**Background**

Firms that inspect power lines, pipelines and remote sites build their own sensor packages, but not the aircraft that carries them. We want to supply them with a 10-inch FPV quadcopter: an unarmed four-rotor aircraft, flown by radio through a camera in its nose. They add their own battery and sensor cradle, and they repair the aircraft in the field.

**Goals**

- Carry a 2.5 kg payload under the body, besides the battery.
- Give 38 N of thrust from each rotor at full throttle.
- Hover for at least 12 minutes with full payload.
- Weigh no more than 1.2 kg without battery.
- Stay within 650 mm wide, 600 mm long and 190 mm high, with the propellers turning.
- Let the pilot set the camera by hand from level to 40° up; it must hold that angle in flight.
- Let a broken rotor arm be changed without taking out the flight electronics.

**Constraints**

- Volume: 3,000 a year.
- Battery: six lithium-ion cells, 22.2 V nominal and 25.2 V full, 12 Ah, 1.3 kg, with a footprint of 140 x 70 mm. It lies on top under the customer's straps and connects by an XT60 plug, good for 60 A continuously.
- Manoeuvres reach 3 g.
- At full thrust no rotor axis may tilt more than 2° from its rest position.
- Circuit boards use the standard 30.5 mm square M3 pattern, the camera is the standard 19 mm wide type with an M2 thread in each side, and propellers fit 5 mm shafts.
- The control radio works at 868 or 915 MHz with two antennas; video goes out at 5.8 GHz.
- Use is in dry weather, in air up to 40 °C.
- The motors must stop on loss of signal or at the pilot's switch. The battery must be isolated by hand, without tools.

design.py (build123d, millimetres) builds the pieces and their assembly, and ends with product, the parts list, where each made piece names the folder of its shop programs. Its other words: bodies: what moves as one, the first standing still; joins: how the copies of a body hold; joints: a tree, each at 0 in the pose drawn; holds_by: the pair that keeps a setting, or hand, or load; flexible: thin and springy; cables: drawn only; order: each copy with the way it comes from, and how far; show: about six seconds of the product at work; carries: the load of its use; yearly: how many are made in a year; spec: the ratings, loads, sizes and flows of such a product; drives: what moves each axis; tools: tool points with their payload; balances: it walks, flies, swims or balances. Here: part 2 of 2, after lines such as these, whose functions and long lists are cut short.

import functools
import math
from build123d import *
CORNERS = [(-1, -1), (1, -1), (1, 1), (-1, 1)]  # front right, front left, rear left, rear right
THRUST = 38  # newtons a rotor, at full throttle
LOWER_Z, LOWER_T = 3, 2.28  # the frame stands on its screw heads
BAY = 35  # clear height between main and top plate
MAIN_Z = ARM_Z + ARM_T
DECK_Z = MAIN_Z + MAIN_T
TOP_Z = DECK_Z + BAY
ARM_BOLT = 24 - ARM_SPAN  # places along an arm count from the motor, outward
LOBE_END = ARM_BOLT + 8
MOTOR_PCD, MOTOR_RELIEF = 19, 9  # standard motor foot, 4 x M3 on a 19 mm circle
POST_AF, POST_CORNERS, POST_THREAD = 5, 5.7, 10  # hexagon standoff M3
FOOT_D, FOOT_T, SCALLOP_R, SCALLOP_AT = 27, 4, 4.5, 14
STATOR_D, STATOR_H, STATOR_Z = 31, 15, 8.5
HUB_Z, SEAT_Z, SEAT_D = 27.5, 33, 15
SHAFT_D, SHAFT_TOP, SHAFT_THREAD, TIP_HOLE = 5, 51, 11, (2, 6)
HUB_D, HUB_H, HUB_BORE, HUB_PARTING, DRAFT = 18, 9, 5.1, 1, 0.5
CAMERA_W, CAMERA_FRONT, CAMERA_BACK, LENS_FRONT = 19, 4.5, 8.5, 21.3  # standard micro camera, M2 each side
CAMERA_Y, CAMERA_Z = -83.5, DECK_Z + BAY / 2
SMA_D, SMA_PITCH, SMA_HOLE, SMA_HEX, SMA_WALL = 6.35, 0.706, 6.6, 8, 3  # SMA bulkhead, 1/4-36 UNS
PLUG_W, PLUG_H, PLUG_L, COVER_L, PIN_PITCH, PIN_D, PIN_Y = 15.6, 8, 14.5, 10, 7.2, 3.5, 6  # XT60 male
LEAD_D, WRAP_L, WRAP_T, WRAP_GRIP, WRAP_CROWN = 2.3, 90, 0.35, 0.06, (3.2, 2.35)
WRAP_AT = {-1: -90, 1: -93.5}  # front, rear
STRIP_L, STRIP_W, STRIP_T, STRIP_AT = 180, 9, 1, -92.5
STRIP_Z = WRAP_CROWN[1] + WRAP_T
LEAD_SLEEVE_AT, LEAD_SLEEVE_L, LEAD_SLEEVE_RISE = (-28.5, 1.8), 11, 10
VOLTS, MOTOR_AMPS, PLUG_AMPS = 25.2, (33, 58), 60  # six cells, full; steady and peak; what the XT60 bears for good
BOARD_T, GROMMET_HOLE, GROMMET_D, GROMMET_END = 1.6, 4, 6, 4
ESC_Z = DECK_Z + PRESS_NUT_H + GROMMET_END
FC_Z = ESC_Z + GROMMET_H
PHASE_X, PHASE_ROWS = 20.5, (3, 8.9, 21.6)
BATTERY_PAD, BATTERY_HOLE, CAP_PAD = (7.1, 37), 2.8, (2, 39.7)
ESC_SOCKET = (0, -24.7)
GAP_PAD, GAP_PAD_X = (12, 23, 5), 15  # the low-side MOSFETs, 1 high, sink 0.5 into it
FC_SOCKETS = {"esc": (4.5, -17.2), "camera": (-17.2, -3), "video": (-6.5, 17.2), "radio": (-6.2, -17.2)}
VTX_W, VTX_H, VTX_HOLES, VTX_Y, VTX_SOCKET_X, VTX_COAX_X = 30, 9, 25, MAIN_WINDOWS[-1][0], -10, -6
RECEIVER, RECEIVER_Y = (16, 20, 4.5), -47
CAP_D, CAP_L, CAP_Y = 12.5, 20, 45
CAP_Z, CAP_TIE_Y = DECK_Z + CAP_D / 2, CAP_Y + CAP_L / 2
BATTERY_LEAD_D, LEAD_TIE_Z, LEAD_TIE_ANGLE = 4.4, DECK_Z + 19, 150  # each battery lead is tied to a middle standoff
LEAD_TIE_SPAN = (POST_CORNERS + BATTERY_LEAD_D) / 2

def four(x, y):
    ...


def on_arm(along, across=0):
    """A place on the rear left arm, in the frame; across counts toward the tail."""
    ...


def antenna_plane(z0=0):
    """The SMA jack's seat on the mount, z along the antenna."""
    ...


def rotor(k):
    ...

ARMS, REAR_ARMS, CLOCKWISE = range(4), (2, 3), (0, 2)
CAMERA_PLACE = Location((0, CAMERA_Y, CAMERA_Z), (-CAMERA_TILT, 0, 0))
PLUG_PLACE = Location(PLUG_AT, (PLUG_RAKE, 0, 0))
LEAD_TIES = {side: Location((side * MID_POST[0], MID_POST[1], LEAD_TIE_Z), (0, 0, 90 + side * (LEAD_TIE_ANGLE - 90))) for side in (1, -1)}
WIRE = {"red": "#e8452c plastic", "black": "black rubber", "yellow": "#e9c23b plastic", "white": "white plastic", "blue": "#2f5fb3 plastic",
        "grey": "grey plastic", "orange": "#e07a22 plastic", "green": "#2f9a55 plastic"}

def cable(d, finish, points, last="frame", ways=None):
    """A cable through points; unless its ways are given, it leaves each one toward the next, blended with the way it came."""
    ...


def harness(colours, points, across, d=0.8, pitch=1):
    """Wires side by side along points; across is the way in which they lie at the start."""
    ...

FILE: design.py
def phase_lead(k, n):
    """Lead n (-1, 0, 1) of motor k, from the winding along the arm to its pad on the speed controller."""
    a, b = CORNERS[k]
    flat, rise = LEAD_D / 2, math.tan(math.radians(LEAD_SLEEVE_RISE))
    s0, z0 = LEAD_SLEEVE_AT
    end = WRAP_AT[b] - WRAP_L / 2
    run = [(-11.5, 0, 5.9), (s0 + LEAD_SLEEVE_L + 0.5, 0, z0 + rise * (LEAD_SLEEVE_L + 0.5)), (s0 + LEAD_SLEEVE_L / 2, 0, z0 + rise * LEAD_SLEEVE_L / 2), (s0 - 0.5, 0, z0 - rise / 2),
           (s0 - 7, 0, flat + 0.05), (-44, 0, flat), (-60, 0, flat), (end + 12, 0, flat), (end + 3, 0, flat), (end, 0, flat)]
    run += [(LOBE_END + 5, -1, 2.4), (LOBE_END, -3, 4), (ARM_BOLT, -5.5, 5.2)] if b > 0 else [(LOBE_END + 7, 1.5, 2), (LOBE_END, 3.7, 3.9), (ARM_BOLT, 6, 5.2)]
    points = [(*on_arm(s, t + n * LEAD_D), MAIN_Z + z) for s, t, z in run]
    x, (near, middle, far) = PHASE_X, PHASE_ROWS
    if b > 0:  # outside the stack post, one over the other; heights count from a lead on its pad
        way = {1: [(26.3, 33.9, -1.8), (22, 27.5, 0.1), (x, far, 0)],
               0: [(27.5, 32, -0.6), (21.8, 24, 2.6), (x - 0.7, 16, 1.6), (x, middle, 0)],
               -1: [(29.2, 30.6, -0.2), (24, 23, 2.6), (x + 1.4, 15, 3.2), (x + 1, middle, 2.5), (x, near, 0)]}[n]
    else:  # inside the standoff and the stack post
        way = [(22 - n * 0.9, 43.6 + n * 2.1, -2.7), (12.6 - n * 1.7, 38.6 + n * 1.6, 0.2), (8.8 - n * LEAD_D, 30.5, 2.1)]
        way += {-1: [(14.5, 23.8, 2), (x, far, 0)], 0: [(9.2, 18, 2.3), (13.5, middle + 1.2, 2.3), (x, middle, 0.2)], 1: [(6.7, 17, 2.3), (12, near + 2.5, 2.5), (x, near, 0.2)]}[n]
    points += [(u, v, ESC_Z + BOARD_T + flat + z) for u, v, z in way]
    return cable(LEAD_D, "black rubber", [(a * u, b * v, z) for u, v, z in points])


def battery_lead(side, colour):
    """Up from its plated hole to the tie on the standoff, then aft under the top plate."""
    x, high, tied = side * PIN_PITCH / 2, TOP_Z - 3.7, (LEAD_TIES[side] * Pos(LEAD_TIE_SPAN, 0, 0)).position
    in_plug = [(PLUG_PLACE * Pos(x, y, 0)).position for y in (-8, 1, PIN_Y)]
    pad = Vector(side * BATTERY_PAD[0], BATTERY_PAD[1], ESC_Z + BOARD_T + 1)
    bend = [tied + Vector(side * u, v, w) for u, v, w in ((-0.9, 0.5, -5), (0, 0, 0), (-0.3, 1.6, 6), (-1.2, 6, 10.6))]
    return cable(BATTERY_LEAD_D, WIRE[colour], [pad, *bend, (side * 8.4, 47, high), (side * 5.6, 58, high), (x, 72, high), (x, 86, high), *in_plug])


def capacitor_leg(side):
    """Sleeved, and bowed so that it follows the board on its grommets."""
    x, y, z = side * CAP_PAD[0], CAP_PAD[1], ESC_Z + BOARD_T
    return cable(1.4, "black rubber", [(side * 2.5, CAP_Y, CAP_Z), (side * 2.4, CAP_Y - 1.6, z + 0.8), (x, y + 1.7, z + 1.3), (x, y, z + 0.7)])


def antenna_feed(a):
    z = MAIN_Z + STRIP_Z
    run = [(STRIP_AT - STRIP_W / 2 + 0.3, 0, z + 1.3), (STRIP_AT - 12, 0, z + 1.3), (STRIP_AT - 19, 0, z + 1.3), (-126, 0.5, z + 0.7), (-140, 2, z + 1), (ARM_BOLT, 4.2, DECK_Z + 1.2), (ARM_BOLT - 14, 5.2, DECK_Z + 0.9)]
    lane, socket = GAP_PAD_X - GAP_PAD[0] / 2 - 1.5, RECEIVER_Y + RECEIVER[1] / 2  # forward under the stack, inside the gap pads
    points = [(*on_arm(s, t), height) for s, t, height in run] + [(11.5, 35, DECK_Z + 0.7), *[(lane, y, DECK_Z + 0.7) for y in (24, 0, -20)], (5.2, socket + 5, DECK_Z + 2), (5, socket, DECK_Z + 2.2)]
    return cable(1.13, "black rubber", [(a * x, y, height) for x, y, height in points])


def camera_wires():
    """Video and ground are twisted together and bow out of the body; 5 V runs inside, with as much slack for the camera's tilt."""
    x, y = FC_SOCKETS["camera"]
    z = FC_Z + BOARD_T + 1.5
    socket = [(CAMERA_PLACE * Pos(dx, CAMERA_BACK + 2, 0)).position for dx in (-1.25, 0, 1.25)]
    bow = Edge.make_spline([Vector(p) for p in [(-24.5, -5.5, z), (-28.6, -17, z + 1), (-26, -29, z + 1.5), (-20.5, -39, z + 1), (-10, -52, z - 2), (-3, -61, z - 3)]])
    wires = []
    for n, colour in enumerate(("yellow", "black")):
        twist = []
        for k in range(17):
            way, turn = bow % (k / 16), math.radians(90 * k + 180 * n)
            level = way.cross(Vector(0, 0, 1)).normalized()
            twist.append(bow @ (k / 16) + (level * math.cos(turn) + level.cross(way) * math.sin(turn)) * 0.5)
        wires.append(cable(0.9, WIRE[colour], [(x - 2, y + 1 - n, z), (x - 4, y + 0.6 - n, z), *twist, socket[n] + Vector(0, 5, -0.5), socket[n]], "camera"))
    return wires + [cable(0.9, WIRE["red"], [(x - 2, y - 1, z), (x - 3.6, y - 1.7, z), (-22, -8, z), (-21.6, -20, z + 1), (-20, -33, z + 3.5), (-19, -47, z + 7), (-15, -58, z + 7), (-4, -62, z + 2),
                                              socket[2] + Vector(0, 5, -0.5), socket[2]], "camera")]


def stack_harnesses():
    low, high = ESC_Z + BOARD_T + 1.5, FC_Z + BOARD_T + 1.5
    (x0, y0), (x1, y1), (xv, yv), (xr, yr) = ESC_SOCKET, FC_SOCKETS["esc"], FC_SOCKETS["video"], FC_SOCKETS["radio"]
    radio_z, radio_y, video_z, video_y = DECK_Z + RECEIVER[2] / 2, RECEIVER_Y - RECEIVER[1] / 2, DECK_Z + 3.5, VTX_Y - VTX_W / 2 - 1.5
    return [
        *harness(["red", "black", "yellow", "white", "blue", "grey", "orange", "green"],
                 [(x0, y0 - 2, low), (x0, y0 - 8, low), (x0, -40, low + 1), (0.3, -45, low + 5.5), (1.5, -41, high + 0.5), (3.5, -31, high + 0.5), (x1, y1 - 6, high), (x1, y1 - 2, high)], (1, 0, 0)),
        *harness(["red", "black", "grey", "yellow", "white"],
                 [(xv, yv + 2, high), (xv, yv + 6, high), (-4.8, 35, high), (-8, 48, high - 2.5), (VTX_SOCKET_X, 57, video_z + 4), (VTX_SOCKET_X, video_y - 3, video_z + 0.2), (VTX_SOCKET_X, video_y, video_z)], (1, 0, 0)),
        *harness(["red", "black", "yellow", "white"],
                 [(xr, yr - 2, high), (xr, yr - 6, high), (xr - 0.5, -36, high - 2), (xr - 0.5, -50, radio_z + 7), (xr + 0.5, radio_y - 3, radio_z + 5.8), (-5, radio_y - 6, radio_z + 3),
                  (-4.3, radio_y - 3, radio_z + 0.1), (-4, radio_y, radio_z)], (1, 0, 0)),
    ]


def pigtail():
    """It dips behind the main plate to meet the raked jack in line: coaxial cable takes no bend under five diameters"""
    x, y, z, jack = VTX_COAX_X, VTX_Y + VTX_W / 2 + 3, DECK_Z + 3.5, antenna_plane().offset(-SMA_WALL - 9)
    bow = Edge.make_bezier((x, y, z), (x, y + 5.5, z), (x - 1, 110, z), (x - 1, 110, DECK_Z - 3), jack.offset(-8.5).origin, jack.origin)
    steps = [k / 8 for k in range(9)]
    return cable(1.8, "copper", [bow @ t for t in steps], ways=[bow % t for t in steps])


def thread(male, d, pitch, start, end):
    return {"male": male, "d": d, "pitch": pitch, "from": list(start), "to": list(end)}


def copies(name, first=1, count=4):
    return [f"{name}-{n}" for n in range(first, first + count)]


def propeller_of(k):
    return f"Propeller {'CW' if k in CLOCKWISE else 'CCW'}-{k // 2 + 1}"


def arm_of(k):
    return f"{'Mirrored arm' if k % 2 else 'Arm'}-{k // 2 + 1}"


def put(names, way=None, travel=None, **more):
    return {"put": [names] if isinstance(names, str) else names, **({"from": list(way), "travel": travel} if way else {}), **more}


ABOVE, BELOW = (0, 0, 1), (0, 0, -1)
ROTORS = ["front right rotor", "front left rotor", "rear left rotor", "rear right rotor"]
RAKE = tuple(antenna_plane().z_dir)
ARM_STOCK = {"material": "aluminium 7075-T6", "finish": "#58585a anodised"}
PLATE_STOCK = {"material": "aluminium 6061-T6", "finish": "#58585a anodised"}  # soft enough to flow into the clinch nuts
MOUNT_STOCK = {"material": "TPU", "finish": "black plastic"}
MOTOR = "brushless outrunner motor 3115, 900 KV, 25.2 V, 58 A peak, M5 shaft, dynamically balanced"
MOTOR_PARTS = ("Motor base", "Stator core", "Stator winding", "Motor shaft", "Bell top", "Magnet ring")
CAMERA = "FPV micro camera 19 mm, analogue, 5 V 0.6 W"
PLUG = "XT60 male plug with cover, 60 A"
JACK = "SMA bulkhead jack with nut, on an RG178 pigtail"
TIE = {"bought": "cable tie 2.5 x 160, nylon, 80 N", "material": "pa66", "finish": "black plastic", "grams": 0.4, "flexible": True}
SHORT_TIE = {**TIE, "bought": "cable tie 2.5 x 100, nylon, 80 N", "grams": 0.3}


def motor_steps(k):
    return [put([f"{name}-{k + 1}" for name in MOTOR_PARTS], ABOVE, 10), put(copies("Motor screw", 4 * k + 1), BELOW, 15)]


def board_steps(name, first):
    return [{"group": name.lower(), "steps": [put(f"{name}-1"), put(copies("Grommet", first), ABOVE, 10)]}, put(f"@{name.lower()}", ABOVE, 40)]


product = {
    "name": "10-inch FPV quadcopter",
    "yearly": 3000,
    "pieces": {
        "Main plate": {"folder": "main_plate", **PLATE_STOCK},
        "Lower plate": {"folder": "lower_plate", **PLATE_STOCK},
        "Top plate": {"folder": "top_plate", **PLATE_STOCK},
        "Arm": {"folder": "arm", **ARM_STOCK},
        "Mirrored arm": {"folder": "mirrored_arm", **ARM_STOCK},
        "Battery pad": {"folder": "battery_pad", "material": "rubber EPDM", "finish": "black rubber"},
        "Camera cheek": {"folder": "camera_cheek", **MOUNT_STOCK},
        "Antenna mount": {"folder": "antenna_mount", **MOUNT_STOCK},
        "Propeller washer": {"folder": "propeller_washer", "material": "aluminium 6061-T6", "finish": "black anodised"},
        "Propeller CW": {"folder": "propeller_cw", "material": "PA6-GF30", "finish": "#2b2927 plastic"},
        "Propeller CCW": {"folder": "propeller_ccw", "material": "PA6-GF30", "finish": "#2b2927 plastic"},
        "Speed controller": {"folder": "speed_controller", "material": "FR4", "finish": "black plastic"},
        "Flight controller": {"folder": "flight_controller", "material": "FR4", "finish": "black plastic"},
        "Strip antenna": {"folder": "strip_antenna", "material": "FR4", "finish": "#3c4142 plastic"},
        "Motor base": {"bought": MOTOR, "material": "aluminium 7075", "finish": "black anodised", "grams": 16,
                       "threads": [thread(False, 3, 0.5, (x, y, 0), (x, y, FOOT_T)) for x, y in four(MOTOR_PCD / 8**0.5, MOTOR_PCD / 8**0.5)]},
        "Stator core": {"bought": MOTOR, "material": "electrical steel", "finish": "#7c8a45 paint", "grams": 30},
        "Stator winding": {"bought": MOTOR, "material": "copper", "finish": "copper", "grams": 18},
        "Motor shaft": {"bought": MOTOR, "material": "stainless steel", "finish": "stainless steel", "grams": 9,
                        "threads": [thread(True, SHAFT_D, 0.8, (0, 0, SHAFT_TOP), (0, 0, SHAFT_TOP - SHAFT_THREAD))]},
        "Bell top": {"bought": MOTOR, "material": "aluminium 7075", "finish": "black anodised", "grams": 7},
        "Magnet ring": {"bought": MOTOR, "material": "steel", "finish": "#34353a paint", "grams": 34},
        "Standoff": {"bought": "hexagon standoff M3 x 35, female-female, 5 across flats, aluminium", "material": "aluminium", "finish": "black anodised", "grams": 1.7,
                     "threads": [thread(False, 3, 0.5, (0, 0, 0), (0, 0, POST_THREAD)), thread(False, 3, 0.5, (0, 0, BAY), (0, 0, BAY - POST_THREAD))]},
        "Propeller nut": {"bought": "flanged nylon-insert lock nut M5, steel", "material": "steel", "finish": "nickel", "grams": 1.8, "threads": [thread(False, 5, 0.8, (0, 0, 0), (0, 0, 6.2))]},
        "Press nut": {"bought": "CLINCH M3"},
        "Arm screw": {"bought": "ISO4762 M3x14 with thread lock", "finish": "zinc steel"},
        "Root screw": {"bought": "ISO4762 M3x20 with thread lock", "finish": "blackened steel"},
        "Stack screw": {"bought": "socket cap screw M3 x 40, threaded to the head, with thread lock", "material": "steel", "finish": "blackened steel", "grams": 2.1,
                        "threads": [thread(True, 3, 0.5, (0, 0, -40), (0, 0, 0))]},
        "Standoff screw": {"bought": "ISO4762 M3x10 with thread lock", "finish": "blackened steel"},
        "Top screw": {"bought": "ISO7380 M3x8 with thread lock", "finish": "blackened steel"},
        "Motor screw": {"bought": "ISO4762 M3x10 with thread lock", "finish": "blackened steel"},
        "Transmitter screw": {"bought": "ISO4762 M2x6 with thread lock", "finish": "blackened steel"},
        "Camera screw": {"bought": "ISO4762 M2x8 with nylon patch", "finish": "blackened steel"},  # fitted dry in the camera's ABS case; the patch still grips after the tilt is reset
        "Stack nut": {"bought": "ISO10511 M3"},
        "Grommet": {"bought": "silicone stack grommet M3, for a 4 mm hole", "material": "silicone", "finish": "#e6c229 plastic", "grams": 0.2},
        "Lead sleeve": {"bought": "heat-shrink sleeve 6.4/3.2, 11 long", "material": "polyolefin", "finish": "black rubber", "grams": 0.1, "flexible": True},
        "Feed sleeve": {"bought": "heat-shrink sleeve 4.8/1.2, 14 long", "material": "polyolefin", "finish": "black rubber", "grams": 0.1, "flexible": True},
        "Arm wrap": {"bought": "heat-shrink sleeve 30/15, 90 long", "material": "polyolefin", "finish": "#2a2a29 rubber", "grams": 1.8, "flexible": True},
        "Inner tie": TIE,
        "Outer tie": TIE,
        "Capacitor tie": SHORT_TIE,
        "Receiver tie": SHORT_TIE,
        "Lead tie": SHORT_TIE,
        "Gap pad": {"bought": "thermal gap pad, self-adhesive, 6 W/mK, 12 x 23 x 5", "material": "rubber", "finish": "grey rubber", "grams": 4},
        "Capacitor": {"bought": "electrolytic capacitor 1000 uF 35 V, low ESR, 12.5 x 20", "material": "aluminium", "finish": "black plastic", "grams": 3.8},
        "Receiver": {"bought": "diversity radio receiver module, sleeved, 5 V 0.5 W", "material": "FR4", "finish": "black rubber", "grams": 2.5},
        "Video transmitter": {"bought": "5.8 GHz video transmitter module with heat sink, 9 V 6 W", "material": "aluminium", "finish": "black anodised", "grams": 15,
                              "threads": [thread(False, 2, 0.4, (x, y, 0), (x, y, 4.5)) for x, y in four(VTX_HOLES / 2, VTX_HOLES / 2)]},
        "Camera": {"bought": CAMERA, "material": "ABS", "finish": "black plastic", "grams": 8.5,
                   "threads": [thread(False, 2, 0.4, (s * CAMERA_W / 2, 0, 0), (s * (CAMERA_W / 2 - 4.5), 0, 0)) for s in (1, -1)]},
        "Camera glass": {"bought": CAMERA, "material": "glass", "finish": "clear", "grams": 0.4},
        "SMA jack": {"bought": JACK, "material": "brass", "finish": "brass", "grams": 2.6, "threads": [thread(True, SMA_D, SMA_PITCH, (0, 0, 8.5), (0, 0, -1))]},
        "SMA nut": {"bought": "SMA bulkhead nut 1/4-36 with thread lock", "material": "brass", "finish": "brass", "grams": 0.4, "threads": [thread(False, SMA_D, SMA_PITCH, (0, 0, 0), (0, 0, 1.8))]},
        "Video antenna": {"bought": "5.8 GHz circular video antenna, 170 mm, SMA plug", "material": "ABS", "finish": "black plastic", "grams": 11,
                          "threads": [thread(False, SMA_D, SMA_PITCH, (0, 0, 3.5), (0, 0, 8.5))]},
        "Power plug": {"bought": PLUG, "material": "PA6", "finish": "#f5b21e plastic", "grams": 1.3},
        "Plug cover": {"bought": PLUG, "material": "PA6", "finish": "#3b3b3b plastic", "grams": 0.7},
        "Plug pin": {"bought": PLUG, "material": "brass", "finish": "brass", "grams": 1},
    },
    "bodies": {
        "frame": ["Main plate-1"],
        **{ROTORS[k]: [*(f"{name}-{k + 1}" for name in ("Motor shaft", "Bell top", "Magnet ring", "Propeller washer", "Propeller nut")), propeller_of(k)] for k in ARMS},
        "camera": ["Camera-1", "Camera glass-1", *copies("Camera screw", 1, 2)],
    },
    "joins": [
        *[[nut, "Main plate-1", "press"] for nut in copies("Press nut", 1, 8)],
        *[[nut, "Lower plate-1", "press"] for nut in copies("Press nut", 9)],  # for the payload's cradle
        ["Battery pad-1", "Top plate-1", "glue"],  # self-adhesive
        *[[pad, "Main plate-1", "glue"] for pad in copies("Gap pad", 1, 2)],  # self-adhesive
        ["Camera cheek-1", "Standoff-6", "press"], ["Camera cheek-2", "Standoff-5", "press"],
        *[["Antenna mount-1", post, "press"] for post in copies("Standoff", 7, 2)],
        *[[f"Arm wrap-{k + 1}", arm_of(k), "press"] for k in ARMS],  # shrunk on by heat, once the motor's leads lie under it
        *[[f"{tie}-{n}", f"{held}", "tie"] for n in (1, 2) for tie in ("Inner tie", "Outer tie") for held in (f"Strip antenna-{n}", f"Arm wrap-{n + 2}")],
        *[[f"{name} tie-1", held, "tie"] for name in ("Capacitor", "Receiver") for held in (f"{name}-1", "Main plate-1")],
        ["Lead tie-1", "Standoff-3", "tie"], ["Lead tie-2", "Standoff-4", "tie"],
    ],
    "joints": [
        *[{"name": ROTORS[k], "type": "hinge", "on": "frame", "moves": ROTORS[k], "at": list(rotor(k).position + Vector(0, 0, STATOR_Z + STATOR_H / 2)),
           "axis": list(BELOW if k in CLOCKWISE else ABOVE)} for k in ARMS],
        # The camera is flown between level and 40 degrees up; loosened, it swings until its lens meets either plate.
        {"name": "camera tilt", "type": "hinge", "on": "frame", "moves": "camera", "at": [0, CAMERA_Y, CAMERA_Z], "axis": [-1, 0, 0],
         "range": [-45, 36], "holds_by": ["Camera-1", "Camera cheek-1"]},
    ],
    # 900 rpm a volt gives 0.0106 N m an ampere: 33 A steady, 58 A peak, and 20,000 rpm unloaded at 22.2 V.
    "drives": [{"joint": ROTORS[k], "by": [f"Stator core-{k + 1}", f"Magnet ring-{k + 1}"], "rated": 0.35, "peak": 0.6, "speed": 120000} for k in ARMS],
    "tools": [{"on": "Lower plate-1", "at": [0, 0, LOWER_Z], "payload_kg": 2.5}],
    "balances": True,
    "carries": [{"on": ["Battery pad-1"], "newtons": 40}],  # a 1.3 kg battery at 3 g
    # Rails: battery 22.2 V (25.2 V full), XT60 and 12 AWG leads to the speed controller and its capacitor; 39 A in a loaded hover.
    #   The motors' controllers read this current: they allow 215 A (all four at their peak) for 5 s and 95 A (their steady rating) for a minute,
    #   then hold it to the plug's 60 A. The board's narrowest copper has the leads' section; each of its four shunts takes 1.4 W at the peak.
    #   The bridges have 40 V MOSFETs of 1.2 milliohm. The board loses 24 W at the steady rating and 68 W at the peak, and sheds 1 W/K into
    #   the rotors' wash and, by the gap pads, into the frame. A 26 V suppressor on each board clamps the surges of braking and plugging in.
    #   The speed controller makes 8 V for its gates and 3.3 V for its controllers, and passes on battery voltage, 0.35 A on a 1 A plug,
    #   by the eight-way harness. From it the flight controller's 65 V converters make 9 V (0.7 A drawn) and 5 V (0.5 A, with the 3.3 V's 0.3).
    # Motors: each on its own bridge of the speed controller, by three 18 AWG leads; throttle by four wires of the eight-way harness.
    # Camera: 5 V, ground and video from the flight controller. Video transmitter: 9 V, ground, video, its own ground and control; RG178 to the SMA jack.
    # Receiver: 5 V, ground and a serial pair; one coaxial cable to each strip antenna. Gyro and barometer are on the flight controller.
    # Stop: the pilot's arming switch and loss of signal stop the motors; pulling the XT60 isolates the aircraft, which has no fuse.
    # Warning: one wire of the eight-way harness carries the current reading; after 70 s above 60 A the flight controller warns in the pilot's picture.
    # Each socket of the flight controller has its own number of ways: camera 3, receiver 4, video transmitter 5, speed controller 8.
    # The harnesses end in keyed JST SH plugs and the antenna feeds in U.FL plugs; only their wires are drawn
    "cables": [
        *[phase_lead(k, n) for k in ARMS for n in (-1, 0, 1)],
        battery_lead(1, "red"), battery_lead(-1, "black"),
        capacitor_leg(1), capacitor_leg(-1),
        antenna_feed(1), antenna_feed(-1), pigtail(), *camera_wires(), *stack_harnesses(),
    ],
    "order": [
        put("Lower plate-1"), put(copies("Press nut", 9), ABOVE, 5), *[put(arm_of(k), ABOVE, 10) for k in ARMS],
        {"group": "main plate", "steps": [put("Main plate-1"), put(copies("Press nut", 1, 8), ABOVE, 5)]}, put("@main plate", ABOVE, 10),
        put(copies("Arm screw"), BELOW, 20), put(copies("Stack screw"), BELOW, 45),
        put(copies("Standoff", 1, 8), ABOVE, 40), put(copies("Root screw"), BELOW, 25), put(copies("Standoff screw"), BELOW, 12),
        put(copies("Arm wrap"), in_place="threaded"),
        *[step for k in ARMS for step in motor_steps(k)],
        put(copies("Lead sleeve"), in_place="threaded"),
        put("Video transmitter-1", ABOVE, 40), put(copies("Transmitter screw"), BELOW, 10),
        {"group": "antenna mount", "steps": [put("Antenna mount-1"), put("SMA jack-1", [-v for v in RAKE], 35), put("SMA nut-1", RAKE, 12)]}, put("@antenna mount", ABOVE, 40),
        put(copies("Gap pad", 1, 2), ABOVE, 40), *board_steps("Speed controller", 1),
        put(["Power plug-1", "Plug cover-1", *copies("Plug pin", 1, 2)], ABOVE, 15),
        put(copies("Lead tie", 1, 2), in_place="tied"), put("Capacitor-1", ABOVE, 40), put("Capacitor tie-1", in_place="tied"),
        put("Receiver-1", ABOVE, 40), put("Receiver tie-1", in_place="tied"),
        *board_steps("Flight controller", 5), put(copies("Stack nut"), ABOVE, 20),
        {"group": "camera", "steps": [put(["Camera-1", "Camera glass-1"]), put("Camera cheek-1", (1, 0, 0), 10), put("Camera cheek-2", (-1, 0, 0), 10),
                                      put("Camera screw-1", (1, 0, 0), 12), put("Camera screw-2", (-1, 0, 0), 12)]}, put("@camera", ABOVE, 40),
        put("Video antenna-1", RAKE, 10),
        put(copies("Strip antenna", 1, 2), ABOVE, 10), put(copies("Feed sleeve", 1, 2), in_place="threaded"),
        put(copies("Inner tie", 1, 2), in_place="tied"), put(copies("Outer tie", 1, 2), in_place="tied"),
        put("Top plate-1", ABOVE, 20), put(copies("Top screw", 1, 8), ABOVE, 12), put("Battery pad-1", ABOVE, 10),
        put([propeller_of(k) for k in ARMS], ABOVE, 25), put(copies("Propeller washer"), ABOVE, 15), put(copies("Propeller nut"), ABOVE, 12),
    ],
    "show": [
        {"move": {"camera tilt": 30}, "seconds": 1},
        {"move": {name: 360 for name in ROTORS}, "seconds": 1.5},
        {"move": {name: 2520 for name in ROTORS}, "seconds": 3, "steady": True},
        {"move": {"camera tilt": 0}, "seconds": 0.8},
    ],
    "spec": {"grams": 1100, "volts": VOLTS,
             "loads": [{"on": f"Motor shaft-{k + 1}", "newtons": THRUST, "way": list(ABOVE), "at": list(rotor(k).position + Vector(0, 0, SEAT_Z + HUB_H))}
                       for k in (1, 2)]},  # a front and a rear rotor; the other side is their mirror
}
